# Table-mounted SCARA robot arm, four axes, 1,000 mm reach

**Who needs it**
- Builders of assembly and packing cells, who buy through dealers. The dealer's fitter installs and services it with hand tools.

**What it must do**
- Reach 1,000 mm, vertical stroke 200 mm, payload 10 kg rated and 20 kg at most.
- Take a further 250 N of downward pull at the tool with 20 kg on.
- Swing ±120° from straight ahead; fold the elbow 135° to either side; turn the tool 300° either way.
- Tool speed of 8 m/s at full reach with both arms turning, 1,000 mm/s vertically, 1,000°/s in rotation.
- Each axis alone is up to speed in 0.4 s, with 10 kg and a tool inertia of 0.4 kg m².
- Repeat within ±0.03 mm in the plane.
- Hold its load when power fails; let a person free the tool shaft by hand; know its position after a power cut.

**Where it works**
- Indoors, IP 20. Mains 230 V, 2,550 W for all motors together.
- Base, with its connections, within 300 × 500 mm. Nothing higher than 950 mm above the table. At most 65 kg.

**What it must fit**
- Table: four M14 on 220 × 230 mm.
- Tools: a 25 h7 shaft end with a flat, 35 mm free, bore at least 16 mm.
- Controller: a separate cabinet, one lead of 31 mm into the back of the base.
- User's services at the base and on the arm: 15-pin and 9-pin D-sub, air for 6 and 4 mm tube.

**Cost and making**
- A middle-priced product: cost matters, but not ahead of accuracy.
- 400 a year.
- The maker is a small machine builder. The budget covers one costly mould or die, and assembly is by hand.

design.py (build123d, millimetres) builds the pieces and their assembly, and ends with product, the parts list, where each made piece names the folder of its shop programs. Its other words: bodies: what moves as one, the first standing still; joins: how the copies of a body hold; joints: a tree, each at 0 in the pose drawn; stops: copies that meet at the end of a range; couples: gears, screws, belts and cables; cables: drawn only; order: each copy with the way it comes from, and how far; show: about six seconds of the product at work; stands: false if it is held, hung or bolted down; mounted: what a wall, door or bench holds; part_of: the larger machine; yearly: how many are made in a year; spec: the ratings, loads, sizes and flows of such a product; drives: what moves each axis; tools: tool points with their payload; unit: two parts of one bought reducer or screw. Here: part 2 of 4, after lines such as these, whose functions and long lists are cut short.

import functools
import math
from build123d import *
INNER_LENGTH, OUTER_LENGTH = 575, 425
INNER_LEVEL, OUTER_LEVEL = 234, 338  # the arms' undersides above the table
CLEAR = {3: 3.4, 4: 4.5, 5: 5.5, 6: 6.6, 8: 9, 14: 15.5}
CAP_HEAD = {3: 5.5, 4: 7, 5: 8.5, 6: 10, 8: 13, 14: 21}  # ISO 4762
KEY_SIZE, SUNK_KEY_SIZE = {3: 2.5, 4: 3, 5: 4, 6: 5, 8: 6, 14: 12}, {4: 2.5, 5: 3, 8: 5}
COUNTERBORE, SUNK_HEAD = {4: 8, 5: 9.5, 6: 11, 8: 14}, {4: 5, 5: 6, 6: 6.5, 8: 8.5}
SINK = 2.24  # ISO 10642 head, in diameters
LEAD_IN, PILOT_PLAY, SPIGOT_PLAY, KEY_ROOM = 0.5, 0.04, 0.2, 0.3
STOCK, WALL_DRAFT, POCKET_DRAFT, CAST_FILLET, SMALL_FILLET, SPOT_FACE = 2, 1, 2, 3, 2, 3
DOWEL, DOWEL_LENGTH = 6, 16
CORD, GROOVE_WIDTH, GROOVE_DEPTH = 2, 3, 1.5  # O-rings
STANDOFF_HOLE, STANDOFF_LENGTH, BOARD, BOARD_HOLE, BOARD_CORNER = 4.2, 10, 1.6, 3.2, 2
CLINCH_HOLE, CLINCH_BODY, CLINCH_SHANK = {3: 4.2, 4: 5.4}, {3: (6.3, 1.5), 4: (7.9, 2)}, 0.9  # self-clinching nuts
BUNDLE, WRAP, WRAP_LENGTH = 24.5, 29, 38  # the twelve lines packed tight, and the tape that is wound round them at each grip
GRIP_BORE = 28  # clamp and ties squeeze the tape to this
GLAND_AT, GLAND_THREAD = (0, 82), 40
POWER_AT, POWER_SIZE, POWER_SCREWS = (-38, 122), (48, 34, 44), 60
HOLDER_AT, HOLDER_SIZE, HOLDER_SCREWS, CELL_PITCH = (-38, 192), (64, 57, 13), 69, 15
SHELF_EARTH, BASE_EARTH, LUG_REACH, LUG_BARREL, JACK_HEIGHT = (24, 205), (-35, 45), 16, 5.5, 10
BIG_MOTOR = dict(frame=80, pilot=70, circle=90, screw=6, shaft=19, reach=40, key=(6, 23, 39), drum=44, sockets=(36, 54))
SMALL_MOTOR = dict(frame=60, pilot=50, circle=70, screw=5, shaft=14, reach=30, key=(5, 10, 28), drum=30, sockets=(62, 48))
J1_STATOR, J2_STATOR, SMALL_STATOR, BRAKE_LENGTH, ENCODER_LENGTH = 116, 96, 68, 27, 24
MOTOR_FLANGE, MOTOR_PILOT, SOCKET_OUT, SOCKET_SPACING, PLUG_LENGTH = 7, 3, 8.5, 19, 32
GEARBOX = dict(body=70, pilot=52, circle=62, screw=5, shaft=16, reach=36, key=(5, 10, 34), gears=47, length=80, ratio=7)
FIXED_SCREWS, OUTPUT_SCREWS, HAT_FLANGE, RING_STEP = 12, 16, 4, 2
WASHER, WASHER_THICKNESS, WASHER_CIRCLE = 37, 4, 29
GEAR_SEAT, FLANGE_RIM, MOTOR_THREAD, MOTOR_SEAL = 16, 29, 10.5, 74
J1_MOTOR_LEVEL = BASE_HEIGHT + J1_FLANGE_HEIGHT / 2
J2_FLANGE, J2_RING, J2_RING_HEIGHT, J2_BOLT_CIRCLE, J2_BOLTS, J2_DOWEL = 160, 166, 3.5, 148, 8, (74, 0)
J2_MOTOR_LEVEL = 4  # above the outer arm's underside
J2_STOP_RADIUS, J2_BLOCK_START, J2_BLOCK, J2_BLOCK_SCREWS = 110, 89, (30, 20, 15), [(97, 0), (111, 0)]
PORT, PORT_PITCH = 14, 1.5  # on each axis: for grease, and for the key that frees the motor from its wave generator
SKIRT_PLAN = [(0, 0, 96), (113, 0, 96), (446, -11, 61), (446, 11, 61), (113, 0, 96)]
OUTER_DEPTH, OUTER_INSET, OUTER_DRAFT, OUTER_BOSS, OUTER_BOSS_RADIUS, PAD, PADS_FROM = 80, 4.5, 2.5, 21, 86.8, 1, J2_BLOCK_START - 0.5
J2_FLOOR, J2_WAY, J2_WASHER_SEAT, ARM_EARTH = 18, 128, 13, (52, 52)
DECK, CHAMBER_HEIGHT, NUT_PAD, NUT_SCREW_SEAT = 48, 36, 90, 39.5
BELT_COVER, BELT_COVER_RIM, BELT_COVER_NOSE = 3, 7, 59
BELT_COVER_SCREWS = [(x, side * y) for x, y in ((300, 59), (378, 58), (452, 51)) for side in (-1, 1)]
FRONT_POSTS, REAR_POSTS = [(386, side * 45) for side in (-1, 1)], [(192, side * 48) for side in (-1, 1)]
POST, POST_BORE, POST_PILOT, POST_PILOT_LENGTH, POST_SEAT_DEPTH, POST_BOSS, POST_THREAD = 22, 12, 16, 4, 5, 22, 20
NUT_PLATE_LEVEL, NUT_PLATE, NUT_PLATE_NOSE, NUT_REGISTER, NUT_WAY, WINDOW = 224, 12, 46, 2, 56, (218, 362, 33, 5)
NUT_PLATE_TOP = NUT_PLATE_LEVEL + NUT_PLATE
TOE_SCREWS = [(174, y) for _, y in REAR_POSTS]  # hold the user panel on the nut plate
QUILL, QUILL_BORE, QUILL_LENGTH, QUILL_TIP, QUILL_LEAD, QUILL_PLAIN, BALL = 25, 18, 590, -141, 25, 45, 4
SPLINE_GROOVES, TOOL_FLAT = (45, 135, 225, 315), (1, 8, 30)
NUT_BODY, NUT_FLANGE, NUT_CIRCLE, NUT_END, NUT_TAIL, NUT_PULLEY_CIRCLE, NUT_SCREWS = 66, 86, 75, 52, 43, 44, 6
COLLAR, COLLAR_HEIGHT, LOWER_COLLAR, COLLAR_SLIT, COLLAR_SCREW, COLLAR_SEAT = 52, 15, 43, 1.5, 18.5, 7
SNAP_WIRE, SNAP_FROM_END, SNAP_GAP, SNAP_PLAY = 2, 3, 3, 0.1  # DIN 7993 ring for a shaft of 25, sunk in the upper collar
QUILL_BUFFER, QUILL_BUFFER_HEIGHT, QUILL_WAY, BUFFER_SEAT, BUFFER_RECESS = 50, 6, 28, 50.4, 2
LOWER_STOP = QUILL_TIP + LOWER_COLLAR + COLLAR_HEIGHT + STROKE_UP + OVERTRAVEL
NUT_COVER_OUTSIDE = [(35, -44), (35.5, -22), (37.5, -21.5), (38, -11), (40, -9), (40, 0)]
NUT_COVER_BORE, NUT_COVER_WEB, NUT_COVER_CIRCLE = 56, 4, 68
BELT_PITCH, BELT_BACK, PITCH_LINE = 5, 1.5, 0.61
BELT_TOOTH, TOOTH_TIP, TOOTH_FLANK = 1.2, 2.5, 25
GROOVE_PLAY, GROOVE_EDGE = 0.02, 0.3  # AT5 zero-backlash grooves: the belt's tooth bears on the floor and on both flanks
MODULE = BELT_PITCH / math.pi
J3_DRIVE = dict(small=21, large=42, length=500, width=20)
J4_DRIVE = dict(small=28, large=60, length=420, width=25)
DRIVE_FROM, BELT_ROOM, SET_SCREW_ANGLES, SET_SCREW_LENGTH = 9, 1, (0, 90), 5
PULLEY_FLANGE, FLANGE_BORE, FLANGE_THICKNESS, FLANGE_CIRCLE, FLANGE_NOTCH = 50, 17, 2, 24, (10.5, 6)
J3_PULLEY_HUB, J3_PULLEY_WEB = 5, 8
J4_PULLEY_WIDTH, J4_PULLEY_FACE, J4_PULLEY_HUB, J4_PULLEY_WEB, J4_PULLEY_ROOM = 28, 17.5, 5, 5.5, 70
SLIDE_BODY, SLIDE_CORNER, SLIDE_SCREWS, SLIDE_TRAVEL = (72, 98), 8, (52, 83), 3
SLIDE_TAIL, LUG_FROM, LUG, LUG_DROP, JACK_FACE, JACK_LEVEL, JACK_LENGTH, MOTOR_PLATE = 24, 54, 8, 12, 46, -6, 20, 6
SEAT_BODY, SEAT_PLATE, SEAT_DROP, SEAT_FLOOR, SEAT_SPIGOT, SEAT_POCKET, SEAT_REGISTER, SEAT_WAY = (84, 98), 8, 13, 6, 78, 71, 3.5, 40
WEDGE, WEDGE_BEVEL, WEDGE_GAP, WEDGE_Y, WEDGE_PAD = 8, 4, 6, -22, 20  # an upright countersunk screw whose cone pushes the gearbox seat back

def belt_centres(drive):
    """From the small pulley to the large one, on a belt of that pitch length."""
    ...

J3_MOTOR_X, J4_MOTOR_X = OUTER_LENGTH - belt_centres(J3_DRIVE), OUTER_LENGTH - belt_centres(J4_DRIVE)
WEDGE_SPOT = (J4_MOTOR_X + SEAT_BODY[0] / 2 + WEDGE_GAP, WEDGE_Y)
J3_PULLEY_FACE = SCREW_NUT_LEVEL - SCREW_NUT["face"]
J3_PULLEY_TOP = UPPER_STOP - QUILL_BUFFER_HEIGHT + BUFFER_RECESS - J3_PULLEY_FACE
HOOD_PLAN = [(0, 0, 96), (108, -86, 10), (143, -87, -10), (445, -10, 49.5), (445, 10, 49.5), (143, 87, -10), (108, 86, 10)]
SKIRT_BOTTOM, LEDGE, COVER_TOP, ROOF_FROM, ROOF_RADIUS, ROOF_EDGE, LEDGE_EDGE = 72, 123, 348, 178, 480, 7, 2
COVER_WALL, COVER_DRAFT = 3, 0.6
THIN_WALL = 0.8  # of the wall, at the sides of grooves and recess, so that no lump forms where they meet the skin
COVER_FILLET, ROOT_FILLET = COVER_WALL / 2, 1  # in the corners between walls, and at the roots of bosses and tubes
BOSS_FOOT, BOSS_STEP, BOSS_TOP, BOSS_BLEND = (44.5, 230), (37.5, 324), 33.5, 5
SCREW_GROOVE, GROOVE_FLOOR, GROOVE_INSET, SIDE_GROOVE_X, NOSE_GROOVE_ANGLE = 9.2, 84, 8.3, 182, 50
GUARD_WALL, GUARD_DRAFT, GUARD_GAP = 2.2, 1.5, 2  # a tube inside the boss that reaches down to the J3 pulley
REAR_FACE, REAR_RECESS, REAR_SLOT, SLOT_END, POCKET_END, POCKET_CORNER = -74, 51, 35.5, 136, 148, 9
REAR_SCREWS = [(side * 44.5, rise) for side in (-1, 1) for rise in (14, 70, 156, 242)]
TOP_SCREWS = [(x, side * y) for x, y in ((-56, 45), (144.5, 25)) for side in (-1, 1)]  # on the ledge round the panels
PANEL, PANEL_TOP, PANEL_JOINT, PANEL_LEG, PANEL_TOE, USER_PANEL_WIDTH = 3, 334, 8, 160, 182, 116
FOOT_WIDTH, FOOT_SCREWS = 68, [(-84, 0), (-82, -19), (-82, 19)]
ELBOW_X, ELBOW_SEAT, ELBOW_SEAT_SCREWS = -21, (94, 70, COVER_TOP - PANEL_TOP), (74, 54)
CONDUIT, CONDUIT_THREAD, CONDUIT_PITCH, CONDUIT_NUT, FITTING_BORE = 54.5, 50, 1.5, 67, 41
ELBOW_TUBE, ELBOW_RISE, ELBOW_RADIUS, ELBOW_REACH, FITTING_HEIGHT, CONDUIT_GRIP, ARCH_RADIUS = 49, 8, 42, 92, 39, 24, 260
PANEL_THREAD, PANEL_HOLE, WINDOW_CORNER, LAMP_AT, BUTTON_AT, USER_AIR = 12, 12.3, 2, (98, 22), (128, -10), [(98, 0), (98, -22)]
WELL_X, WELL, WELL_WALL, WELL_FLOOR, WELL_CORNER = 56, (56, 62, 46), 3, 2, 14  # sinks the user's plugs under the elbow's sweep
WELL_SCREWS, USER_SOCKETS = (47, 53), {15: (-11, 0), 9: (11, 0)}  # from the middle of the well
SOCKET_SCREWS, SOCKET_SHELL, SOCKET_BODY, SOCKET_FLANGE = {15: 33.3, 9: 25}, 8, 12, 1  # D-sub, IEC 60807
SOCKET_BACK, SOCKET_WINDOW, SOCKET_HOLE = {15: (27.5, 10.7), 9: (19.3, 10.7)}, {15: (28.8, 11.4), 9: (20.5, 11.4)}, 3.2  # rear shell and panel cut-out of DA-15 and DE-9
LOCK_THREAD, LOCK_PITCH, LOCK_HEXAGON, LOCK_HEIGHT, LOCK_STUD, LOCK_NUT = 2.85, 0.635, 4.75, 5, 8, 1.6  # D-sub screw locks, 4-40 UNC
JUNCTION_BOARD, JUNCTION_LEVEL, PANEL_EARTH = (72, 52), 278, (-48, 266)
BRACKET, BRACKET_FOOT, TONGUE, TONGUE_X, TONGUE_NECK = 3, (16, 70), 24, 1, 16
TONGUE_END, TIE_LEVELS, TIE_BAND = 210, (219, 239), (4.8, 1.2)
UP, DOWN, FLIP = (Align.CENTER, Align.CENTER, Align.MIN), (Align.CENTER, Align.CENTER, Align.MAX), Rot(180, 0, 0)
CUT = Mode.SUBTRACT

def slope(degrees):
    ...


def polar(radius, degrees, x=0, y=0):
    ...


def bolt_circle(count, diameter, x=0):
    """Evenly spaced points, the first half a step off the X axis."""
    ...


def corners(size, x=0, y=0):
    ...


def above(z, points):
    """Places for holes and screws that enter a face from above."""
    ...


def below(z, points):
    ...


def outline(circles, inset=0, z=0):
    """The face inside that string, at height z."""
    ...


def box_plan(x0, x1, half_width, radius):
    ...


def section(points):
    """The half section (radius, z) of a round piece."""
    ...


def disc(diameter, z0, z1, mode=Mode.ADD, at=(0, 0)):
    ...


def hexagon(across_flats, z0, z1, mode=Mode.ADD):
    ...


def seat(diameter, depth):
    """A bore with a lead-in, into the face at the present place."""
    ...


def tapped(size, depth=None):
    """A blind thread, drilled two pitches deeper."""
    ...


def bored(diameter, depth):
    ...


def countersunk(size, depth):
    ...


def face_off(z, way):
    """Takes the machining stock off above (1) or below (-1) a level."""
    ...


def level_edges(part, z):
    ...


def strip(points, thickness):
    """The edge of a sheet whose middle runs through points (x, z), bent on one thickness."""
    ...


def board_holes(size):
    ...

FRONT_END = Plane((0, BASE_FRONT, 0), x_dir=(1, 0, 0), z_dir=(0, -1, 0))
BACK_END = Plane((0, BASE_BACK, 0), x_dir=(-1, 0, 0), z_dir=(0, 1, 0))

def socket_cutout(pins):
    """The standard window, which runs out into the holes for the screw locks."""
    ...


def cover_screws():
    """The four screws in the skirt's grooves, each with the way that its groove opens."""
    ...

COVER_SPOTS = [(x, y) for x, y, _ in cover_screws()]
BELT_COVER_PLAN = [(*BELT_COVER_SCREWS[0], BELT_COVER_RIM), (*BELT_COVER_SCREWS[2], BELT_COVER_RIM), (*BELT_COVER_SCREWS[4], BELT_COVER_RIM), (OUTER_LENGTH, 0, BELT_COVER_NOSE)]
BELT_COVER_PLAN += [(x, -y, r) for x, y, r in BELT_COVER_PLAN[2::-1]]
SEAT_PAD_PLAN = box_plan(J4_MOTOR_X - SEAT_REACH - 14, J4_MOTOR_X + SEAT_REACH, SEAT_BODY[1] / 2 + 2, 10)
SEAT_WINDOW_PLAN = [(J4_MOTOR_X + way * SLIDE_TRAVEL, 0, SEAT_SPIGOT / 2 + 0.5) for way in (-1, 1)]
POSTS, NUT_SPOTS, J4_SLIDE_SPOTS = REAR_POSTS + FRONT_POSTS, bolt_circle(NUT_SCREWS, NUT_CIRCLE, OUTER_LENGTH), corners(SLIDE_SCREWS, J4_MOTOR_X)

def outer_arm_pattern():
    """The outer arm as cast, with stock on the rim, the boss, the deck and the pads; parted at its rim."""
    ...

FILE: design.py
def make_outer_arm():
    with BuildPart() as arm:
        add(outer_arm_pattern())
        face_off(OUTER_DEPTH, 1)
        face_off(-OUTER_BOSS, -1)
        with Locations((PADS_FROM, 0, 0)):
            Box(OUTER_LENGTH, OUTER_LENGTH, 2 * STOCK, align=(Align.MIN, Align.CENTER, Align.MAX), mode=CUT)
        with Locations(below(-OUTER_BOSS, [(0, 0)])):
            seat(J2_FLANGE, OUTER_BOSS + J2_MOTOR_LEVEL)
        disc(J2_WAY, 0, J2_FLOOR + SPOT_FACE, CUT)
        with Locations(above(J2_FLOOR + SPOT_FACE, bolt_circle(J2_BOLTS, J2_BOLT_CIRCLE))):
            bored(CLEAR[6], J2_FLOOR + SPOT_FACE)
            bored(J2_WASHER_SEAT, SPOT_FACE)
        disc(DOWEL, 0, J2_FLOOR + SPOT_FACE, CUT, J2_DOWEL)
        extrude(outline(SEAT_PAD_PLAN, z=DECK), 2 * STOCK, mode=CUT)
        extrude(outline(SEAT_WINDOW_PLAN, z=DECK), -SEAT_DROP - 1, mode=CUT)
        disc(WEDGE_PAD, DECK, DECK + 2 * STOCK, CUT, WEDGE_SPOT)
        disc(NUT_PAD, DECK, DECK + 2 * STOCK, CUT, (OUTER_LENGTH, 0))
        disc(NUT_FLANGE, CHAMBER_HEIGHT, NUT_SCREW_SEAT, CUT, (OUTER_LENGTH, 0))
        with Locations((OUTER_LENGTH, 0, DECK)):
            seat(NUT_BODY, DECK - CHAMBER_HEIGHT)
        with Locations(above(DECK, NUT_SPOTS)):
            bored(CLEAR[5], DECK - CHAMBER_HEIGHT)
        for size, spots in ((5, J4_SLIDE_SPOTS), (WEDGE, [WEDGE_SPOT])):
            with Locations(above(DECK, spots)):
                tapped(size, DECK - CHAMBER_HEIGHT + 2)
        with Locations(above(OUTER_DEPTH, POSTS)):
            seat(POST_PILOT, POST_SEAT_DEPTH)
        with Locations(above(OUTER_DEPTH - POST_SEAT_DEPTH, POSTS)):
            tapped(8, POST_THREAD)
        with Locations(above(OUTER_DEPTH, COVER_SPOTS + FOOT_SCREWS) + above(J2_FLOOR + STOCK, [ARM_EARTH]) + below(0, BELT_COVER_SCREWS)):
            tapped(4)
        with Locations(below(0, J2_BLOCK_SCREWS)):
            tapped(6)
    return arm.part


J2_BLOCK_PLAN = box_plan(J2_BLOCK_START, J2_BLOCK_START + J2_BLOCK[0], J2_BLOCK[1] / 2, 2)


def make_j2_stop_block():
    with BuildPart() as block:
        extrude(outline(J2_BLOCK_PLAN), J2_BLOCK[2])
        with Locations(above(J2_BLOCK[2], J2_BLOCK_SCREWS)):
            CounterBoreHole(CLEAR[6] / 2, COUNTERBORE[6] / 2, SUNK_HEAD[6])
    return block.part


def make_belt_cover():
    with BuildPart() as cover:
        with BuildSketch():
            add(outline(BELT_COVER_PLAN))
            with Locations((OUTER_LENGTH, 0)):
                Circle(QUILL_WAY / 2 + 6, mode=CUT)
            with Locations(BELT_COVER_SCREWS + bolt_circle(4, NUT_COVER_CIRCLE, OUTER_LENGTH)):
                Circle(CLEAR[4] / 2, mode=CUT)
        extrude(amount=BELT_COVER)
    return cover.part


NUT_COVER_FLOOR = LOWER_STOP + QUILL_BUFFER_HEIGHT + BELT_COVER  # where the lower buffer sits, from the nut cover's top
NUT_COVER_INSIDE = [
    (NUT_COVER_BORE / 2, 0), (NUT_COVER_BORE / 2, NUT_COVER_FLOOR + NUT_COVER_WEB), (QUILL_WAY / 2, NUT_COVER_FLOOR + NUT_COVER_WEB),
    (QUILL_WAY / 2, NUT_COVER_FLOOR), (BUFFER_SEAT / 2, NUT_COVER_FLOOR), (BUFFER_SEAT / 2, NUT_COVER_FLOOR - BUFFER_RECESS),
    (NUT_COVER_BORE / 2, NUT_COVER_FLOOR - BUFFER_RECESS), (NUT_COVER_BORE / 2, NUT_COVER_OUTSIDE[0][1]),
]


def make_lower_nut_cover():
    with BuildPart() as cover:
        revolve(section(NUT_COVER_OUTSIDE + NUT_COVER_INSIDE), Axis.Z)
        with Locations(bolt_circle(4, NUT_COVER_CIRCLE)):
            tapped(4)
    return cover.part


def make_quill_buffer():
    with BuildPart() as buffer:
        disc(QUILL_BUFFER, 0, QUILL_BUFFER_HEIGHT)
        Hole(QUILL_WAY / 2)
    return buffer.part


POST_LENGTH, POST_SPIGOT = NUT_PLATE_LEVEL - OUTER_DEPTH, (POST_PILOT - PILOT_PLAY) / 2
POST_END = [(POST_SPIGOT - LEAD_IN, POST_PILOT_LENGTH), (POST_SPIGOT, POST_PILOT_LENGTH - LEAD_IN), (POST_SPIGOT, 0), (POST / 2, 0)]  # from the shoulder outward


def make_post():
    """A tube, clamped by a steel bolt through it; its two pilots keep the screw nut over the spline nut."""
    end = [(POST_BORE / 2, POST_PILOT_LENGTH), *POST_END]
    with BuildPart() as post:
        revolve(section([(r, -z) for r, z in end] + [(r, POST_LENGTH + z) for r, z in end[::-1]]), Axis.Z)
    return post.part


NUT_PLATE_PLAN = [(J3_MOTOR_X - JACK_FACE - 10, -20, -10), (*TOE_SCREWS[0], POST_BOSS / 2), (*FRONT_POSTS[0], POST_BOSS / 2), (OUTER_LENGTH, 0, NUT_PLATE_NOSE)]
NUT_PLATE_PLAN += [(x, -y, r) for x, y, r in NUT_PLATE_PLAN[2::-1]]
DRIVER_WAYS, NUT_PLATE_THREADS = [*J4_SLIDE_SPOTS, WEDGE_SPOT], corners(SLIDE_SCREWS, J3_MOTOR_X) + TOE_SCREWS


def make_nut_plate():
    """Holds the ball screw nut from above, and the J3 motor in its window; a driver reaches through it to tension the J4 belt."""
    with BuildPart() as plate:
        with BuildSketch():
            add(outline(NUT_PLATE_PLAN))
            add(outline(box_plan(*WINDOW)), mode=CUT)
            for diameter, spots in ((NUT_WAY, [(OUTER_LENGTH, 0)]), (CLEAR[8], POSTS + DRIVER_WAYS), (CLEAR[5], NUT_SPOTS), (5, NUT_PLATE_THREADS)):
                with Locations(spots):
                    Circle(diameter / 2, mode=CUT)
        extrude(amount=NUT_PLATE)
        with Locations(below(0, [(OUTER_LENGTH, 0)])):
            seat(NUT_FLANGE, NUT_REGISTER)
        with Locations(below(0, POSTS)):
            seat(POST_PILOT, POST_SEAT_DEPTH)
    return plate.part


SLIDE_PLAN = [(-LUG_FROM - LUG + 3, 3 - SLIDE_TAIL / 2, 3), (-SLIDE_BODY[0] / 2 - 6.5, -SLIDE_TAIL / 2 - 6.5, -6.5)]
SLIDE_PLAN += box_plan(-SLIDE_BODY[0] / 2, SLIDE_BODY[0] / 2, SLIDE_BODY[1] / 2, SLIDE_CORNER) + [(x, -y, r) for x, y, r in SLIDE_PLAN[::-1]]
JACK_PLACE = Pos(-LUG_FROM - LUG, 0, JACK_LEVEL) * Rot(0, -90, 0)
SEAT_PLAN = box_plan(-SEAT_BODY[0] / 2, SEAT_BODY[0] / 2, SEAT_BODY[1] / 2, SLIDE_CORNER)


def slotted(plan):
    with BuildSketch() as plate:
        add(outline(plan))
        with Locations(corners(SLIDE_SCREWS)):
            SlotCenterToCenter(2 * SLIDE_TRAVEL, CLEAR[5], mode=CUT)
    return plate.sketch


def make_motor_plate():
    """A slotted plate with a lug for the screw that tensions the J3 belt."""
    with BuildPart() as plate:
        extrude(slotted(SLIDE_PLAN), MOTOR_PLATE)
        with BuildSketch():
            add(outline(SLIDE_PLAN))
            split(bisect_by=Plane.YZ.offset(-LUG_FROM), keep=Keep.BOTTOM)
        extrude(amount=-LUG_DROP)
        with Locations(JACK_PLACE):
            bored(5, LUG)
        with Locations(below(0, [(0, 0)])):
            seat(SMALL_MOTOR["pilot"], MOTOR_PLATE)
        with Locations(above(MOTOR_PLATE, bolt_circle(4, SMALL_MOTOR["circle"]))):
            bored(SMALL_MOTOR["screw"], MOTOR_PLATE)
    return plate.part


def make_gearbox_seat():
    """A slotted plate with a bevel for the screw that tensions the J4 belt."""
    front, floor = SEAT_BODY[0] / 2, SEAT_FLOOR - SEAT_DROP
    with BuildPart() as plate:
        extrude(slotted(SEAT_PLAN), SEAT_PLATE)
        with BuildSketch(Plane.XZ):
            Polygon((front, SEAT_PLATE - WEDGE_BEVEL), (front, SEAT_PLATE), (front - WEDGE_BEVEL, SEAT_PLATE), align=None)
        extrude(amount=SEAT_BODY[1], both=True, mode=CUT)
        disc(SEAT_SPIGOT, -SEAT_DROP, 0)
        disc(SEAT_POCKET, floor, SEAT_PLATE, CUT)
        with Locations((0, 0, floor)):
            seat(GEARBOX["pilot"], SEAT_REGISTER)
            bored(SEAT_WAY, SEAT_FLOOR)
        with Locations(below(-SEAT_DROP, bolt_circle(4, GEARBOX["circle"]))):
            countersunk(GEARBOX["screw"], SEAT_FLOOR)
    return plate.part


# Belt drives


def tip_radius(teeth):
    return MODULE * teeth / 2 - PITCH_LINE


def belt_tooth(play=0):
    """The corners of an AT5 tooth, as (along the belt, inward from its pitch line); it starts within the belt's back."""
    tip, height = (TOOTH_TIP + play) / 2, BELT_TOOTH + PITCH_LINE / 2
    root = tip + height * slope(TOOTH_FLANK)
    return [(-root, PITCH_LINE / 2), (root, PITCH_LINE / 2), (tip, PITCH_LINE + BELT_TOOTH), (-tip, PITCH_LINE + BELT_TOOTH)]


def pulley_teeth(teeth):
    """The section of an AT5 pulley, with a groove on the X axis."""
    with BuildSketch() as wheel:
        Circle(tip_radius(teeth))
        with PolarLocations(MODULE * teeth / 2, teeth):
            Polygon(*[(-depth, along) for along, depth in belt_tooth(GROOVE_PLAY)], align=None, mode=CUT)
        fillet([v for v in wheel.vertices() if math.hypot(v.X, v.Y) > tip_radius(teeth) - 0.01], GROOVE_EDGE)
    return wheel.sketch


def keyway_top(motor):
    """From the shaft's axis to the top of its DIN 6885 key."""
    return motor["shaft"] / 2 + 0.4 * motor["key"][0]


def pulley_width(drive):
    return drive["width"] + 2 * BELT_ROOM


def set_screw_places(drive, radii=None):
    """On the key and in the groove nearest a quarter turn from it; at the pulley's rim, or at these radii."""
    radii, pitch = radii or [tip_radius(drive["small"])] * 2, 360 / drive["small"]
    grooves = [round(angle / pitch) * pitch for angle in SET_SCREW_ANGLES]
    return [Rot(0, 0, angle) * Pos(radius, 0, pulley_width(drive) / 2) * Rot(0, 90, 0) for angle, radius in zip(grooves, radii)]


def small_pulley(drive, motor):
    with BuildPart() as pulley:
        with BuildSketch():
            add(pulley_teeth(drive["small"]))
            Circle(motor["shaft"] / 2, mode=CUT)
            Rectangle(keyway_top(motor) + KEY_ROOM, motor["key"][0], align=(Align.MIN, Align.CENTER), mode=CUT)
        extrude(amount=pulley_width(drive))
        with Locations(above(pulley_width(drive), bolt_circle(3, FLANGE_CIRCLE)) + below(0, bolt_circle(3, FLANGE_CIRCLE))):
            tapped(3)
        with Locations(set_screw_places(drive)):
            bored(4, tip_radius(drive["small"]))
    return pulley.part


def make_drive_pulley():
    return small_pulley(J3_DRIVE, SMALL_MOTOR)


def make_gearbox_pulley():
    return small_pulley(J4_DRIVE, GEARBOX)


def make_pulley_flange():
    with BuildPart() as flange:
        with BuildSketch():
            Circle(PULLEY_FLANGE / 2)
            Circle(FLANGE_BORE / 2, mode=CUT)
            Rectangle(*FLANGE_NOTCH, align=(Align.MIN, Align.CENTER), mode=CUT)  # passes the shaft's key
            with Locations(bolt_circle(3, FLANGE_CIRCLE)):
                Circle(CLEAR[3] / 2, mode=CUT)
        extrude(amount=FLANGE_THICKNESS)
    return flange.part


def nut_pulley(teeth, back, hub, web, front):
    """From the face that bears on its nut, which lies below."""
    with BuildPart() as pulley:
        extrude(Pos(0, 0, -back) * pulley_teeth(teeth), back + front)
        Hole(QUILL_WAY / 2)
        if back > hub:
            disc(J4_PULLEY_ROOM, -back, -hub, CUT)
        with Locations(below(-hub, [(0, 0)])):
            seat(NUT_END, hub)
        with Locations(above(front, bolt_circle(NUT_SCREWS, NUT_PULLEY_CIRCLE))):
            bored(CLEAR[5], front)
            bored(COUNTERBORE[5], front - web)
    return pulley.part


def make_screw_nut_pulley():
    with BuildPart() as pulley:
        add(nut_pulley(J3_DRIVE["large"], J3_PULLEY_HUB, J3_PULLEY_HUB, J3_PULLEY_WEB, J3_PULLEY_TOP))
        disc(BUFFER_SEAT, J3_PULLEY_TOP - BUFFER_RECESS, J3_PULLEY_TOP, CUT)
    return pulley.part


def make_spline_nut_pulley():
    return nut_pulley(J4_DRIVE["large"], J4_PULLEY_WIDTH - J4_PULLEY_FACE, J4_PULLEY_HUB, J4_PULLEY_WEB, J4_PULLEY_FACE)


def make_belt(drive):
    """Round a nut pulley at the origin and a drive pulley on -X."""
    wheels = [(0, 0, tip_radius(drive["large"])), (-belt_centres(drive), 0, tip_radius(drive["small"]))]
    line = outline(wheels, -PITCH_LINE).outer_wire()
    first, count = line.param_at_point((wheels[0][2] + PITCH_LINE, 0)), drive["length"] // BELT_PITCH
    spots = [(line @ u, line % u) for u in ((first + k / count) % 1 for k in range(count))]
    with BuildPart() as belt:
        with BuildSketch():
            add(outline(wheels, -BELT_BACK))
            add(outline(wheels), mode=CUT)
            with Locations([Location(at, (0, 0, math.degrees(math.atan2(way.Y, way.X)))) for at, way in spots]):
                Polygon(*belt_tooth(), align=None)
        extrude(amount=drive["width"])
    return belt.part


COLLAR_CLAMP = Pos(COLLAR_SEAT, COLLAR_SCREW, COLLAR_HEIGHT / 2) * Rot(0, 90, 0)
COLLAR_NOTCH = [(0, y, COUNTERBORE[5] / 2) for y in (0, 12)]  # takes the screw's head, and is open to the rim
COLLAR_SET = Rot(0, 0, -20) * Pos(COLLAR / 2, 0, COLLAR_HEIGHT / 2) * Rot(0, 90, 0)
SNAP_ROOM, SNAP_FLOOR = SNAP_WIRE / 2 + SNAP_PLAY, COLLAR_HEIGHT - SNAP_FROM_END - SNAP_WIRE / math.sqrt(2)
SNAP_SEAT = [(QUILL / 2 + SNAP_ROOM, COLLAR_HEIGHT), (QUILL / 2 + SNAP_ROOM, SNAP_FLOOR + SNAP_ROOM), (QUILL / 2, SNAP_FLOOR)]  # its cone holds the ring in its groove


def make_stop_collar():
    with BuildPart() as collar:
        disc(COLLAR, 0, COLLAR_HEIGHT)
        Hole(QUILL / 2)
        chamfer(collar.edges().filter_by(GeomType.CIRCLE), LEAD_IN)
        revolve(section([(0, COLLAR_HEIGHT), *SNAP_SEAT, (0, SNAP_FLOOR)]), Axis.Z, mode=CUT)
        Box(COLLAR_SLIT, COLLAR, COLLAR_HEIGHT, align=(Align.CENTER, Align.MIN, Align.MIN), mode=CUT)
        with Locations(COLLAR_CLAMP):
            add(Solid.extrude(outline(COLLAR_NOTCH), (0, 0, COLLAR / 2)), mode=CUT)
            bored(CLEAR[5], COLLAR_SEAT)
            bored(5, COLLAR)
        with Locations(COLLAR_SET):
            bored(5, COLLAR / 2)
    return collar.part


# Motor cover and panels

REAR_PLANE = Plane(Pos(REAR_FACE, 0, OUTER_DEPTH) * Rot(0, COVER_DRAFT, 0) * Plane((0, 0, 0), x_dir=(0, -1, 0), z_dir=(-1, 0, 0)).location)
LEG_PLANE = Plane((PANEL_LEG - PANEL / 2, 0, 0), x_dir=(0, -1, 0), z_dir=(-1, 0, 0))
POCKET_FLOOR, GUARD_END = PANEL_TOP + COVER_WALL, J3_PULLEY_FACE + J3_PULLEY_TOP + GUARD_GAP


def cover_cutter(half_width, front, z, corner=0):
    """A channel up the cover's back, from level z, that opens upward; its sizes hold at the outer arm's rim."""
    with BuildPart() as channel:
        with Locations((front, 0, z)):
            Box(front + COVER_TOP / 2, 2 * half_width, COVER_TOP + 10 - z, align=(Align.MAX, Align.CENTER, Align.MIN))
        draft(channel.faces().filter_by(Plane.XY, reverse=True), Plane.XY.offset(OUTER_DEPTH), -COVER_DRAFT)
        if corner:
            fillet(channel.faces().sort_by(Axis.X)[-1].edges().filter_by(Plane.XY, reverse=True), corner)
    return channel.part


def panel_recess(inset):
    """The recess that runs up the back and over the top, or the inside of its wall."""
    floor, half_width = POCKET_FLOOR - inset, REAR_RECESS + THIN_WALL * inset
    with BuildPart() as recess:
        add(cover_cutter(half_width, REAR_FACE + inset, 0))
        add(cover_cutter(half_width, POCKET_END + inset, floor, POCKET_CORNER + inset))
        fillet(level_edges(recess.part, floor).sort_by(Axis.X)[0], COVER_FILLET + COVER_WALL - inset)
        sides = recess.edges().filter_by_position(Axis.Z, 1, floor + 1).filter_by_position(Axis.X, REAR_FACE - 1, POCKET_END)
        fillet([edge for edge in sides if abs(edge.center().Y) > REAR_RECESS], COVER_FILLET + inset)
    return recess.part


def ledge_cove(inset, lean, bottom):
    """The foot of the hood, with the round in which it meets the skirt's ledge; this ends short of the ledge's edge."""
    level, radius = LEDGE - inset, COVER_FILLET + inset
    with BuildPart() as cove:
        extrude(outline(HOOD_PLAN, lean, bottom), level + 2 * radius - bottom, taper=COVER_DRAFT)
        extrude(outline(SKIRT_PLAN, -3 * radius, level), -1)
        fillet([edge for edge in cove.edges(Select.NEW) if edge.center().Z > level - 0.01], radius)
        extrude(outline(SKIRT_PLAN, lean + LEDGE_EDGE + 0.5, bottom), LEDGE, taper=COVER_DRAFT, mode=Mode.INTERSECT)
    return cove.part


def screw_groove(x, y, angle, inset):
    """A groove in the skirt, or the boss behind it, which stands on the outer arm's rim."""
    plan = [(x, y, SCREW_GROOVE / 2), (*polar(20, angle, x, y), SCREW_GROOVE / 2)]
    floor = OUTER_DEPTH if inset else GROOVE_FLOOR
    with BuildPart() as groove:
        extrude(outline(plan, -THIN_WALL * inset, floor), LEDGE + LEDGE_EDGE - OUTER_DEPTH, taper=-COVER_DRAFT)
        fillet(level_edges(groove.part, floor), ROOT_FILLET)
    return groove.part


def guard_cone(wall=0):
    """The well in the boss into which the upper collar dives, or the outside of its tube."""
    top, height = BOSS_TOP - COVER_WALL + wall, COVER_TOP + 1 - GUARD_END
    return Solid.make_cone(top - (height - 1) * slope(GUARD_DRAFT), top + slope(GUARD_DRAFT), height, Plane((OUTER_LENGTH, 0, GUARD_END)))


def cover_openings():
    return [cover_cutter(REAR_SLOT, SLOT_END, SKIRT_BOTTOM - 1, POCKET_CORNER), guard_cone()]


@functools.cache
def cover_body(inset):
    """The solid inside the cover's skin, or inside a surface that lies so far within it."""
    bottom, hollow = SKIRT_BOTTOM - inset, inset > 0
    lean = inset * (1 - slope(COVER_DRAFT))
    (foot, foot_z), (step, step_z) = BOSS_FOOT, BOSS_STEP
    neck = BOSS_TOP + (COVER_TOP - step_z) * slope(WALL_DRAFT)
    boss = [(0, foot_z), (foot - inset, foot_z), (step - inset, step_z - inset)]
    boss += [(0, step_z - inset)] if hollow else [(neck, step_z), (BOSS_TOP, COVER_TOP), (0, COVER_TOP)]
    with BuildPart() as body:
        extrude(outline(HOOD_PLAN, lean, bottom), COVER_TOP, taper=COVER_DRAFT)
        with BuildSketch(Plane.XZ):
            with Locations((ROOF_FROM, COVER_TOP - ROOF_RADIUS)):
                Circle(ROOF_RADIUS - inset)
            with Locations((ROOF_FROM, COVER_TOP - inset)):
                Rectangle(COVER_TOP, COVER_TOP, align=Align.MAX)
        extrude(amount=COVER_TOP, both=True, mode=Mode.INTERSECT)
        roof = Shell([face for face in body.faces() if face.normal_at().Z > 0.5])
        fillet([edge for edge in roof.edges() if sum(edge in face.edges() for face in roof.faces()) == 1], ROOF_EDGE - inset)
        add(Solid.revolve(section(boss), 360, Axis.Z).moved(Pos(OUTER_LENGTH, 0)))
        fillet([edge for edge in body.edges(Select.NEW) if edge.center().Z < step_z - 5], BOSS_BLEND + inset)
        with BuildPart() as skirt:
            extrude(outline(SKIRT_PLAN, lean, bottom), LEDGE - inset - bottom, taper=COVER_DRAFT)
            fillet(level_edges(skirt.part, LEDGE - inset), COVER_FILLET if hollow else LEDGE_EDGE)
            add(ledge_cove(inset, lean, bottom))
        add(panel_recess(inset), mode=CUT)
        if hollow:
            fillet([edge for edge in body.edges(Select.NEW) if edge.center().Z > bottom + 1], COVER_FILLET)
            add(skirt.part.split(Plane.XY.offset(OUTER_DEPTH), Keep.BOTTOM))
        add([screw_groove(*screw, inset) for screw in cover_screws()], mode=CUT)
        if hollow:
            fillet(body.edges(Select.NEW), ROOT_FILLET)
            add(guard_cone(GUARD_WALL), mode=CUT)
        roots = level_edges(body.part, step_z - inset).sort_by(SortBy.RADIUS)
        fillet(roots if hollow else roots[0], ROOT_FILLET)
    return body.part


def cover_moulding():
    with BuildPart() as cover:
        add(cover_body(0))
        add(cover_body(COVER_WALL), mode=CUT)
        add(cover_openings(), mode=CUT)
    return cover.part


COVER_HOLES = above(GROOVE_FLOOR, COVER_SPOTS) + above(POCKET_FLOOR, TOP_SCREWS) + [REAR_PLANE.location * Pos(spot) for spot in REAR_SCREWS]


def make_motor_cover():
    with BuildPart() as cover:
        add(cover_moulding())
        with Locations(COVER_HOLES):
            bored(CLEAR[4], GROOVE_FLOOR - OUTER_DEPTH)
    return cover.part


def rear_panel_line():
    middle = REAR_PLANE.offset(-COVER_WALL - PANEL / 2).origin
    wall = [(middle.X + (z - middle.Z) * slope(COVER_DRAFT), z) for z in (OUTER_DEPTH + PANEL / 2, PANEL_TOP - PANEL / 2)]
    return [(OUTER_INSET + 0.5 - SKIRT_PLAN[0][2], wall[0][1]), *wall, (PANEL_JOINT, wall[1][1])]


ELBOW_SEAT_SPOTS = corners(ELBOW_SEAT_SCREWS, ELBOW_X)
EAR_FROM = OUTER_DEPTH + 2 * PANEL + 1  # the wall widens above the foot's bend


def make_rear_panel():
    line = rear_panel_line()
    with BuildPart() as panel:
        extrude(strip(line, PANEL), REAR_RECESS, both=True)
        with Locations([(REAR_FACE, side * (FOOT_WIDTH / 2 + REAR_RECESS), EAR_FROM) for side in (-1, 1)]):
            Box(2 * REAR_RECESS, 2 * REAR_RECESS, 4 * PANEL, align=DOWN, mode=CUT)
        with BuildSketch(Plane.XY.offset(OUTER_DEPTH)):
            Rectangle(-2 * line[0][0] + 2, FOOT_WIDTH)
            Circle(-line[0][0], mode=CUT)
        extrude(amount=PANEL, mode=CUT)
        with Locations(above(OUTER_DEPTH + PANEL, FOOT_SCREWS)):
            bored(CLEAR[4], PANEL)
        for diameter, spots in ((CONDUIT_THREAD, [(ELBOW_X, 0)]), (CLINCH_HOLE[4], ELBOW_SEAT_SPOTS[:2] + TOP_SCREWS[:2])):
            with Locations(above(PANEL_TOP, spots)):
                bored(diameter, PANEL)
        with Locations([REAR_PLANE.offset(-COVER_WALL).location * Pos(spot) for spot in REAR_SCREWS]):
            bored(CLINCH_HOLE[4], PANEL)
    return panel.part


USER_PANEL_LINE = [(PANEL_JOINT + 0.5, PANEL_TOP - PANEL / 2), (PANEL_LEG, PANEL_TOP - PANEL / 2), (PANEL_LEG, NUT_PLATE_TOP + PANEL / 2), (PANEL_TOE, NUT_PLATE_TOP + PANEL / 2)]
JUNCTION_SPOTS = [(u, JUNCTION_LEVEL + v) for u, v in board_holes(JUNCTION_BOARD)]
WELL_PLAN = box_plan(-WELL[0] / 2, WELL[0] / 2, WELL[1] / 2, WELL_WALL)
WELL_ROOM = box_plan(WELL_WALL - WELL[0] / 2, WELL[0] / 2 - WELL_WALL, WELL[1] / 2 - WELL_WALL, WELL_CORNER)
WELL_SPOTS = corners(WELL_SCREWS, WELL_X)

def make_user_panel():
    """The recessed panel; its leg stands on the nut plate and carries the junction board."""
    with BuildPart() as panel:
        extrude(strip(USER_PANEL_LINE, PANEL), USER_PANEL_WIDTH / 2, both=True)
        with BuildSketch(Plane.XY.offset(PANEL_TOP)):
            for diameter, spots in ((PANEL_HOLE, [LAMP_AT, BUTTON_AT, *USER_AIR]), (CLEAR[4], ELBOW_SEAT_SPOTS[2:]), (CLEAR[3], WELL_SPOTS), (CLINCH_HOLE[4], TOP_SCREWS[2:])):
                with Locations(spots):
                    Circle(diameter / 2)
            with Locations((WELL_X, 0)):
                add(outline(WELL_ROOM))
        extrude(amount=-PANEL, mode=CUT)
        with Locations(above(NUT_PLATE_TOP + PANEL, TOE_SCREWS)):
            bored(CLEAR[5], PANEL)
        for diameter, spots in ((STANDOFF_HOLE, JUNCTION_SPOTS), (CLINCH_HOLE[4], [PANEL_EARTH])):
            with Locations([LEG_PLANE.location * Pos(spot) for spot in spots]):
                bored(diameter, PANEL)
    return panel.part


def make_socket_well():
    """Hangs under the user panel's window, with the two D-sub sockets in its floor."""
    with BuildPart() as well:
        extrude(outline(WELL_PLAN), WELL[2])
        extrude(outline(WELL_ROOM, z=WELL_FLOOR), WELL[2], mode=CUT)
        with BuildSketch():
            for pins, spot in USER_SOCKETS.items():
                with Locations(Pos(spot) * Rot(0, 0, 90)):
                    add(socket_cutout(pins))
        extrude(amount=WELL_FLOOR, mode=CUT)
        with Locations(above(WELL[2], corners(WELL_SCREWS))):
            tapped(3)
    return well.part


BRACKET_TOP, BRACKET_X = PANEL_TOP - PANEL, ELBOW_SEAT_SPOTS[2][0]
BRACKET_LINE = [(BRACKET_X + BRACKET_FOOT[0] / 2, BRACKET_TOP - BRACKET / 2), (TONGUE_X, BRACKET_TOP - BRACKET / 2), (TONGUE_X, TONGUE_END)]
TIE_NOTCH, WRAP_X = (TIE_BAND[0] + 1, TONGUE - TONGUE_NECK), TONGUE_X - (BRACKET + WRAP) / 2


def make_harness_bracket():
    """Hangs from the elbow seat's front screws; the harness is tied to its tongue."""
    with BuildPart() as bracket:
        extrude(strip(BRACKET_LINE, BRACKET), TONGUE / 2, both=True)
        with BuildSketch(Plane.XY.offset(BRACKET_TOP)):
            with Locations((BRACKET_X, 0)):
                RectangleRounded(*BRACKET_FOOT, 3)
            with Locations(ELBOW_SEAT_SPOTS[2:]):
                Circle(CLINCH_HOLE[4] / 2, mode=CUT)
        extrude(amount=-BRACKET)
        with Locations([(TONGUE_X, side * TONGUE / 2, z) for z in TIE_LEVELS for side in (-1, 1)]):
            Box(2 * BRACKET, *TIE_NOTCH[::-1], mode=CUT)
    return bracket.part


def make_cable_tie():
    """Bought; drawn tight round the harness's wrap and the bracket's tongue."""
    (width, thickness), plan = TIE_BAND, [(WRAP_X, 0, GRIP_BORE / 2), *[(TONGUE_X, side * TONGUE_NECK / 2, BRACKET / 2) for side in (-1, 1)]]
    with BuildPart() as tie:
        extrude(outline(plan, -thickness), width / 2, both=True)
        with Locations((WRAP_X - GRIP_BORE / 2 - 3, 0)):
            Box(5, 7, width + 3)
        extrude(outline(plan), width, both=True, mode=CUT)
    return tie.part


# Servo motors and the J4 gearbox, bought

GAP = 0.03  # running clearance in the bearings of bought units


def socket_spots(motor):
    """The power and the encoder socket, on the motor's -X side."""
    return [(-motor["frame"] / 2 - SOCKET_OUT, side * SOCKET_SPACING / 2) for side in (-1, 1)]


def motor_section(motor):
    """The square frame, with its corners hollowed for the flange screws."""
    with BuildSketch() as frame:
        RectangleRounded(motor["frame"], motor["frame"], 6)
        for x, y in bolt_circle(4, motor["circle"]):
            add(outline([(x, y, motor["screw"] + 0.5), (1.5 * x, 1.5 * y, 3 * motor["screw"])]), mode=CUT)
    return frame.sketch


def make_stator(motor, length):
    back, mouth = motor["sockets"]
    with BuildPart() as stator:
        with BuildSketch():
            RectangleRounded(motor["frame"], motor["frame"], 6)
            with Locations(bolt_circle(4, motor["circle"])):
                Circle(CLEAR[motor["screw"]] / 2, mode=CUT)
        extrude(amount=-MOTOR_FLANGE)
        extrude(motor_section(motor), -length)
        disc(motor["pilot"] - PILOT_PLAY, 0, MOTOR_PILOT)
        with Locations((-motor["frame"] / 2 - SOCKET_OUT + 0.5, 0, -(back + mouth) / 2)):
            Box(2 * SOCKET_OUT, 2 * SOCKET_SPACING - 2, abs(mouth - back))
        for spot in socket_spots(motor):
            disc(PANEL_THREAD, -mouth, -mouth + math.copysign(10, mouth - back), CUT, spot)
        disc(motor["shaft"] + 1 + 2 * GAP, -length, MOTOR_PILOT, CUT)
        disc(motor["drum"] + 1, 12 - length, -16, CUT)
    return stator.part


def keyed_shaft(motor, start, reach):
    width, key_from, key_to = motor["key"]
    disc(motor["shaft"] - 0.02, start, reach)
    with Locations((0, 0, key_from)):
        Box(keyway_top(motor), width - 0.02, key_to - key_from, align=(Align.MIN, Align.CENTER, Align.MIN))


def make_rotor(motor, length, brake=0):
    """Shaft, magnets, brake disc and code disc."""
    end = -length - brake - ENCODER_LENGTH / 2
    with BuildPart() as rotor:
        keyed_shaft(motor, 0, motor["reach"])
        disc(motor["shaft"] + 1, -length, MOTOR_PILOT)
        disc(motor["drum"], 12 + GAP - length, -16 - GAP)
        disc(10, end, -length)
        disc(30, end, end + 1)
        if brake:
            disc(40, -length - 9, -length - 5)
        else:
            with Locations((0, 0, motor["reach"])):
                bored(6, 18)
    return rotor.part


def make_brake():
    with BuildPart() as brake:
        extrude(motor_section(SMALL_MOTOR), -BRAKE_LENGTH)
        disc(11, -BRAKE_LENGTH, 0, CUT)
        disc(41, -9.2, -4.8, CUT)
    return brake.part


def make_encoder():
    with BuildPart() as encoder:
        disc(52, -ENCODER_LENGTH, 0)
        fillet(level_edges(encoder.part, -ENCODER_LENGTH), 3)
        disc(44, 4 - ENCODER_LENGTH, 0, CUT)
    return encoder.part


def make_plug():
    """A keyed M12 cable plug, its thread toward -Z."""
    with BuildPart() as plug:
        revolve(section([(0, -8), (6, -8), (6, 0), (7.5, 0), (7.5, 20), (5, PLUG_LENGTH), (0, PLUG_LENGTH)]), Axis.Z)
    return plug.part


def make_gearbox_housing():
    length = GEARBOX["length"]
    with BuildPart() as housing:
        disc(GEARBOX["body"], -GEARBOX["gears"], 0)
        disc(GEARBOX["pilot"] - PILOT_PLAY, 0, MOTOR_PILOT)
        with BuildSketch(Plane.XY.offset(-length)):
            RectangleRounded(SMALL_MOTOR["frame"], SMALL_MOTOR["frame"], 6)
        extrude(amount=length - GEARBOX["gears"])
        disc(20 + 2 * GAP, -20, MOTOR_PILOT, CUT)
        disc(53, -42, -20, CUT)
        disc(26 + 2 * GAP, -length, -42, CUT)
        disc(SMALL_MOTOR["pilot"], -length, MOTOR_PILOT + 1 - length, CUT)
        with Locations(bolt_circle(4, GEARBOX["circle"])):
            bored(GEARBOX["screw"], 12)
        with Locations(below(-length, bolt_circle(4, SMALL_MOTOR["circle"]))):
            bored(SMALL_MOTOR["screw"], 12)
    return housing.part


def make_gearbox_carrier():
    with BuildPart() as carrier:
        keyed_shaft(GEARBOX, 0, GEARBOX["reach"])
        disc(20, -21, MOTOR_PILOT)
        disc(52, -42 + GAP, -20 - GAP)
        disc(9, -42, -27, CUT)
    return carrier.part


def keyed_bore(motor, z0, z1):
    disc(motor["shaft"], z0, z1, CUT)
    with Locations((0, 0, z0)):
        Box(keyway_top(motor) + KEY_ROOM, motor["key"][0], z1 - z0, align=(Align.MIN, Align.CENTER, Align.MIN), mode=CUT)


def make_gearbox_sun():
    mouth, floor = 6 - GEARBOX["length"], SMALL_MOTOR["reach"] - GEARBOX["length"]
    with BuildPart() as sun:
        disc(26, mouth, -42 - GAP)
        disc(8, -43, -28)
        keyed_bore(SMALL_MOTOR, mouth, floor)
    return sun.part


# Strain wave units, bought

WAVE_SEAT = BIG_MOTOR["reach"] - GEAR_SEAT  # the end of the motor's shaft


def roller_track(gear, grow):
    r, z, half = gear["race"] / 2 - 0.25, (gear["bearing"] + HAT_FLANGE) / 2 - 2, gear["outside"] / 50 - 0.4 + grow
    return section([(r - half, z), (r, z - half), (r + half, z), (r, z + half)])


def make_flexspline(gear):
    cup, rim, top = gear["cup"] / 2, gear["seals"][0] / 2 - 1.5, gear["height"] - 1
    points = [(gear["outside"] / 2 - 0.02, 0), (gear["outside"] / 2 - 0.02, HAT_FLANGE), (rim, HAT_FLANGE), (rim, 2), (cup + 0.7, 2), (cup + 0.7, top), (cup, top), (cup, 1.3), (rim, 1.3), (rim, 0)]
    with BuildPart() as hat:
        revolve(section(points), Axis.Z)
        with Locations(bolt_circle(FIXED_SCREWS, gear["fixed"])):
            Hole(CLEAR[gear["screw"]] / 2)
    return hat.part


def make_outer_ring(gear):
    with BuildPart() as ring:
        disc(gear["outside"] - PILOT_PLAY, HAT_FLANGE, gear["bearing"])
        Hole(gear["race"] / 2)
        revolve(roller_track(gear, 0), Axis.Z, mode=CUT)
        with Locations(bolt_circle(FIXED_SCREWS, gear["fixed"])):
            Hole(CLEAR[gear["screw"]] / 2)
    return ring.part


def make_rollers(gear):
    with BuildPart() as rollers:
        revolve(roller_track(gear, 0), Axis.Z)
    return rollers.part


def make_lip_seal(gear):
    race, top = gear["race"] / 2, gear["bearing"]
    with BuildPart() as seal:
        revolve(section([(race, top - 5), (race, top), (race - 4.2, top), (race - 4.2, top - 2), (race - 1.5, top - 2), (race - 1.5, top - 5)]), Axis.Z)
    return seal.part


def make_inner_ring(gear):
    top, race, bore = gear["bearing"] + RING_STEP, gear["race"] / 2, gear["cup"] / 2 + 3.5
    with BuildPart() as ring:
        revolve(section([(bore, HAT_FLANGE + RING_STEP), (race - GAP, HAT_FLANGE + RING_STEP), (race - GAP, top - 7.5), (race - 4, top - 7.5), (race - 4, top), (bore, top)]), Axis.Z)
        revolve(roller_track(gear, GAP), Axis.Z, mode=CUT)
        with Locations(above(top, bolt_circle(OUTPUT_SCREWS, gear["output"]))):
            bored(gear["screw"], 17)
    return ring.part


def make_circular_spline(gear):
    with BuildPart() as spline:
        disc(gear["spline"] - PILOT_PLAY, gear["bearing"] + RING_STEP, gear["height"])
        Hole(gear["cup"] / 2 + 0.9)
        with Locations(bolt_circle(OUTPUT_SCREWS, gear["output"])):
            Hole(CLEAR[gear["screw"]] / 2)
    return spline.part


def make_wave_generator(gear):
    cam, hub, top, foot = gear["cup"] / 2 - 0.1, WASHER / 2 + 4, gear["height"] - 1, gear["bearing"] + RING_STEP
    points = [(0, 6), (hub, 6), (hub, foot), (cam, foot), (cam, top), (cam - 14, top), (cam - 14, foot + 5), (WASHER / 2 + 0.3, foot + 5), (WASHER / 2 + 0.3, WAVE_SEAT), (0, WAVE_SEAT)]
    with BuildPart() as wave:
        revolve(section(points), Axis.Z)
        keyed_bore(BIG_MOTOR, 6, WAVE_SEAT)
        with Locations(above(WAVE_SEAT, bolt_circle(3, WASHER_CIRCLE))):
            bored(3, 9)
    return wave.part


def make_o_ring(bore):
    with BuildPart() as ring:
        Torus((bore + CORD) / 2, CORD / 2)
    return ring.part


# Ball screw spline, bought as a set


def make_quill():
    r, turns = QUILL / 2, (QUILL_LENGTH - QUILL_PLAIN - COLLAR_HEIGHT) // QUILL_LEAD
    path = Edge.make_helix(QUILL_LEAD, QUILL_LEAD, r + 0.4)
    groove = Solid.sweep(Pos(r + 0.4, 0, 0) * Face(Wire.make_circle(BALL / 2, Plane.XZ)), Wire([path]), is_frenet=True)
    with BuildPart() as quill:
        with BuildSketch():
            Circle(r - 0.005)
            Circle(QUILL_BORE / 2, mode=CUT)
        extrude(amount=QUILL_LENGTH)
        chamfer(quill.edges().filter_by(GeomType.CIRCLE), LEAD_IN)
        with Locations([Pos(0, 0, QUILL_PLAIN + 6 + k * QUILL_LEAD) * Rot(0, 0, 80) for k in range(turns)]):
            add(groove, mode=CUT)
        for angle in SPLINE_GROOVES:
            disc(BALL - 1, QUILL_PLAIN, QUILL_LENGTH, CUT, polar(r + 0.8, angle))
        with Locations((0, 0, QUILL_LENGTH - SNAP_FROM_END)):
            Torus(r + SNAP_PLAY, SNAP_ROOM, mode=CUT)
        depth, flat_from, flat_to = TOOL_FLAT
        with Locations((0, r, flat_from)):
            Box(QUILL, 2 * depth, flat_to - flat_from, align=UP, mode=CUT)  # for the tool's set screw
    return quill.part


def make_circlip():
    """DIN 7993 A, as it sits in its groove."""
    with BuildPart() as ring:
        Torus(QUILL / 2, SNAP_WIRE / 2)
        Box(SNAP_GAP, QUILL, 2 * SNAP_WIRE, align=(Align.CENTER, Align.MAX, Align.CENTER), mode=CUT)
    return ring.part


def ball_row(nut, grow):
    z, r, half = (nut["ring"] + nut["flange"] * (nut["ring"] < 0)) / 2, NUT_END / 2 - 1, 5 + grow
    return section([(r, z - half), (r + half, z), (r, z + half)])


def make_nut_ring(nut):
    with BuildPart() as ring:
        disc(NUT_FLANGE - PILOT_PLAY, 0, nut["flange"])
        disc(NUT_BODY - PILOT_PLAY, 0, nut["ring"])
        Hole(NUT_END / 2 + GAP)
        revolve(ball_row(nut, GAP), Axis.Z, mode=CUT)
        with Locations(above(nut["flange"], bolt_circle(NUT_SCREWS, NUT_CIRCLE))):
            bored(5, nut["flange"])
    return ring.part


def make_nut(nut, splines=()):
    with BuildPart() as body:
        disc(NUT_END - PILOT_PLAY, nut["face"], max(nut["ring"], nut["flange"]))
        disc(NUT_TAIL, 0, nut["tail"])
        revolve(ball_row(nut, 0), Axis.Z)
        Hole(QUILL / 2 + GAP)
        for angle in splines:
            disc(BALL - 1 - 2 * GAP, nut["face"], nut["tail"], at=polar(QUILL / 2 + 0.8, angle))
        with Locations(below(nut["face"], bolt_circle(NUT_SCREWS, NUT_PULLEY_CIRCLE))):
            bored(5, 10)
    return body.part


# Conduit fittings and panel parts, bought

FITTING_THREAD, NIPPLE_FLANGE = 14, 5


def ribbed_nut(diameter, length):
    """The cap nut that grips the corrugated conduit."""
    with BuildPart() as nut:
        disc(diameter - 3, 0, length)
        with Locations((0, 0, length / 2)), PolarLocations(diameter / 2 - 1.5, 16):
            Box(3, 4, length - 10)
        disc(diameter, 0, 4)
        disc(FITTING_BORE, 0, length, CUT)
        disc(CONDUIT + 1, length - CONDUIT_GRIP, length, CUT)
    return nut.part


def swivel_lip(grow):
    bore, tube = FITTING_BORE / 2 - grow, ELBOW_TUBE / 2 + grow
    return section([(bore, 1 - grow), (tube + 3, 1 - grow), (tube + 3, 3 + grow), (tube, 3 + grow), (tube, ELBOW_RISE), (bore, ELBOW_RISE)])


def make_conduit_fitting():
    """The turning half of the straight swivel on the base."""
    with BuildPart() as fitting:
        revolve(swivel_lip(0), Axis.Z)
        with Locations((0, 0, ELBOW_RISE)):
            add(ribbed_nut(CONDUIT_NUT - 4, FITTING_HEIGHT - ELBOW_RISE))
    return fitting.part


def make_swivel_nipple():
    with BuildPart() as nipple:
        disc(CONDUIT_THREAD, -FITTING_THREAD, 0)
        disc(CONDUIT_NUT - 1, 0, NIPPLE_FLANGE)
        Hole(FITTING_BORE / 2)
        revolve(swivel_lip(0.1), Axis.Z, mode=CUT)
    return nipple.part


def make_conduit_elbow():
    """Its mouth looks along -X."""
    with BuildPart() as elbow:
        revolve(swivel_lip(0), Axis.Z)
        with BuildSketch(Plane.XY.offset(ELBOW_RISE)):
            Circle(ELBOW_TUBE / 2)
            Circle(FITTING_BORE / 2, mode=CUT)
        revolve(axis=Axis((-ELBOW_RADIUS, 0, ELBOW_RISE), (0, -1, 0)), revolution_arc=90)
        with Locations(Pos(-ELBOW_RADIUS, 0, ELBOW_RISE + ELBOW_RADIUS) * Rot(0, -90, 0)):
            disc(ELBOW_TUBE, 0, 4)
            disc(FITTING_BORE, 0, 4, CUT)
            with Locations((0, 0, 4)):
                add(ribbed_nut(CONDUIT_NUT, ELBOW_REACH - ELBOW_RADIUS - 4))
    return elbow.part


def make_gland():
    with BuildPart() as gland:
        disc(GLAND_THREAD, -12, 0)
        hexagon(52, 0, 7)
        disc(46, 7, 12)
        hexagon(52, 12, 36)
        disc(44, 36, 41)
        Hole(32 / 2)
    return gland.part


def make_air_fitting(tube):
    """A push-in bulkhead union."""
    with BuildPart() as fitting:
        disc(PANEL_THREAD, -18, 0)
        hexagon(14, 0, 5)
        disc(tube + 5, 5, 11)
        disc(tube + 6.5, 12, 13.5)
        disc(tube + 2, 11, 12)
        Hole(tube / 2 + 0.1)
    return fitting.part


def make_lamp():
    with BuildPart() as lamp:
        revolve(section([(0, -20), (6, -20), (6, 0), (9, 0), (9, 6), (6, 8), (5.5, 18), (0, 18)]), Axis.Z)
        fillet(level_edges(lamp.part, 18), 3)
    return lamp.part


def make_button():
    with BuildPart() as button:
        revolve(section([(0, -20), (6, -20), (6, 0), (8, 0), (8, 4), (4.5, 4), (4.5, 11), (8, 11), (8, 14), (0, 14)]), Axis.Z)
    return button.part


def make_socket(pins):
    span = SOCKET_SCREWS[pins]
    with BuildPart() as socket:
        with BuildSketch():
            RectangleRounded(span + 6, 12.5, 1)
            with Locations((-span / 2, 0), (span / 2, 0)):
                Circle(SOCKET_HOLE / 2, mode=CUT)
        extrude(amount=SOCKET_FLANGE)
        with BuildSketch():
            RectangleRounded(*SOCKET_BACK[pins], WINDOW_CORNER + 0.5)
        extrude(amount=-SOCKET_BODY)
        with BuildSketch() as shell:
            Trapezoid(span - 8.5, SOCKET_SHELL, 80)
            fillet(shell.vertices(), 2.4)
        extrude(amount=SOCKET_FLANGE + 6)
        with Locations(above(SOCKET_FLANGE + 6, [((k - (pins - 1) / 2) * 1.385, 1.42 * (k % 2 * 2 - 1)) for k in range(pins)])):
            bored(1.1, 4)
    return socket.part


def make_screw_lock():
    """The post that holds a D-sub socket and takes the jackscrew of its plug."""
    with BuildPart() as lock:
        disc(LOCK_THREAD, -LOCK_STUD, 0)
        hexagon(LOCK_HEXAGON, 0, LOCK_HEIGHT)
        disc(LOCK_THREAD, 1, LOCK_HEIGHT, CUT)
    return lock.part


def make_power_connector():
    with BuildPart() as connector:
        with BuildSketch():
            RectangleRounded(POWER_SCREWS + 10, 16, 3)
            with Locations((-POWER_SCREWS / 2, 0), (POWER_SCREWS / 2, 0)):
                Circle(CLEAR[4] / 2, mode=CUT)
        extrude(amount=4)
        with BuildSketch():
            RectangleRounded(*POWER_SIZE[:2], 3)
        extrude(amount=POWER_SIZE[2])
        with Locations((0, 0, POWER_SIZE[2] / 2)):
            Box(POWER_SIZE[0] + 5, 10, 14)
    return connector.part


def make_earth_lug():
    """A ring terminal; its barrel looks along +X."""
    with BuildPart() as lug:
        extrude(outline([(0, 0, 4.5), (LUG_REACH - 7, 0, 2)]), 0.8)
        Hole(4.3 / 2)
        with Locations(Pos(0, 0, LUG_BARREL / 2) * Rot(0, 90, 0)):
            disc(LUG_BARREL, LUG_REACH - 8, LUG_REACH)
            disc(LUG_BARREL - 1.3, LUG_REACH - 8, LUG_REACH, CUT)
    return lug.part


CELL, CELL_LENGTH, CELL_LEVEL = 14.3, 50.3, 9.2
CELL_PLACES = [Pos((k - 1.5) * CELL_PITCH, CELL_LENGTH / 2, CELL_LEVEL) * Rot(90, 0, 0) for k in range(4)]


def make_cell_holder():
    with BuildPart() as holder:
        with BuildSketch():
            RectangleRounded(12, HOLDER_SCREWS + 8, 3)
            with Locations((0, -HOLDER_SCREWS / 2), (0, HOLDER_SCREWS / 2)):
                Circle(CLEAR[3] / 2, mode=CUT)
        extrude(amount=2)
        Box(*HOLDER_SIZE, align=UP)
        with Locations(CELL_PLACES):
            disc(CELL, 0, CELL_LENGTH, CUT)
            with Locations((0, 0, 0)):
                Box(CELL - 0.6, CELL, CELL_LENGTH, align=(Align.CENTER, Align.MIN, Align.MIN), mode=CUT)
    return holder.part


def make_cell():
    with BuildPart() as cell:
        disc(CELL, 0, CELL_LENGTH - 1.2)
        disc(5, 0, CELL_LENGTH)
    return cell.part


# Standard parts


@functools.cache
def cap_screw(size, length):
    """ISO 4762"""
    with BuildPart() as screw:
        disc(size, -length, 0)
        disc(CAP_HEAD[size], 0, size)
        chamfer(level_edges(screw.part, size), size / 10)
        hexagon(KEY_SIZE[size], 0.45 * size, size, CUT)
    return screw.part


@functools.cache
def button_screw(size, length):
    """ISO 7380"""
    r, height = 0.95 * size, 0.55 * size
    with BuildPart() as screw:
        revolve(section([(0, -length), (size / 2, -length), (size / 2, 0), (r, 0), (r, 0.15 * height), (0.9 * r, 0.4 * height), (0.68 * r, 0.75 * height), (0.42 * r, height), (0, height)]), Axis.Z)
        hexagon(KEY_SIZE[size] - 0.5, 0.3 * height, height, CUT)
    return screw.part


@functools.cache
def sunk_screw(size, length):
    """ISO 10642"""
    head = (SINK - 1) * size / 2
    with BuildPart() as screw:
        revolve(section([(0, -length), (size / 2, -length), (size / 2, -head), (SINK * size / 2, 0), (0, 0)]), Axis.Z)
        hexagon(SUNK_KEY_SIZE[size], -0.7 * head, 0, CUT)
    return screw.part


@functools.cache
def set_screw(size, length):
    """ISO 4026"""
    with BuildPart() as screw:
        disc(size, -length, 0)
        chamfer(level_edges(screw.part, -length), 0.12 * size)
        hexagon(size / 2, -size / 2, 0, CUT)
    return screw.part


@functools.cache
def hex_nut(size, across_flats, height):
    """ISO 4032 or ISO 4035"""
    with BuildPart() as nut:
        hexagon(across_flats, 0, height)
        Hole(size / 2)
    return nut.part


@functools.cache
def sleeve(outside, bore, length):
    """A washer, a standoff or a wrap of tape."""
    with BuildPart() as ring:
        disc(outside, 0, length)
        Hole(bore / 2)
    return ring.part


@functools.cache
def clinch_nut(size):
    with BuildPart() as nut:
        disc(CLINCH_BODY[size][0], 0, CLINCH_BODY[size][1])
        disc(CLINCH_HOLE[size], -CLINCH_SHANK, 0)
        Hole(size / 2)
    return nut.part


def make_port_plug():
    """DIN 908, with its sealing ring in the collar."""
    with BuildPart() as plug:
        disc(PORT, -12, 0)
        disc(19, 0, 3)
        hexagon(6, -4, 3, CUT)
    return plug.part


def make_dowel():
    """ISO 2338"""
    with BuildPart() as dowel:
        disc(DOWEL, 0, DOWEL_LENGTH)
        chamfer(dowel.edges().filter_by(GeomType.CIRCLE), 0.6)
    return dowel.part


# Where the groups stand

INNER = Pos(0, 0, INNER_LEVEL)
OUTER = Pos(INNER_LENGTH, 0, OUTER_LEVEL)
FRONT, REAR = FRONT_END.location, BACK_END.location
J1_MOTOR = Pos(0, 0, J1_MOTOR_LEVEL)
J2_MOTOR = OUTER * Pos(0, 0, J2_MOTOR_LEVEL) * FLIP
J3_MOTOR = OUTER * Pos(J3_MOTOR_X, 0, NUT_PLATE_TOP)
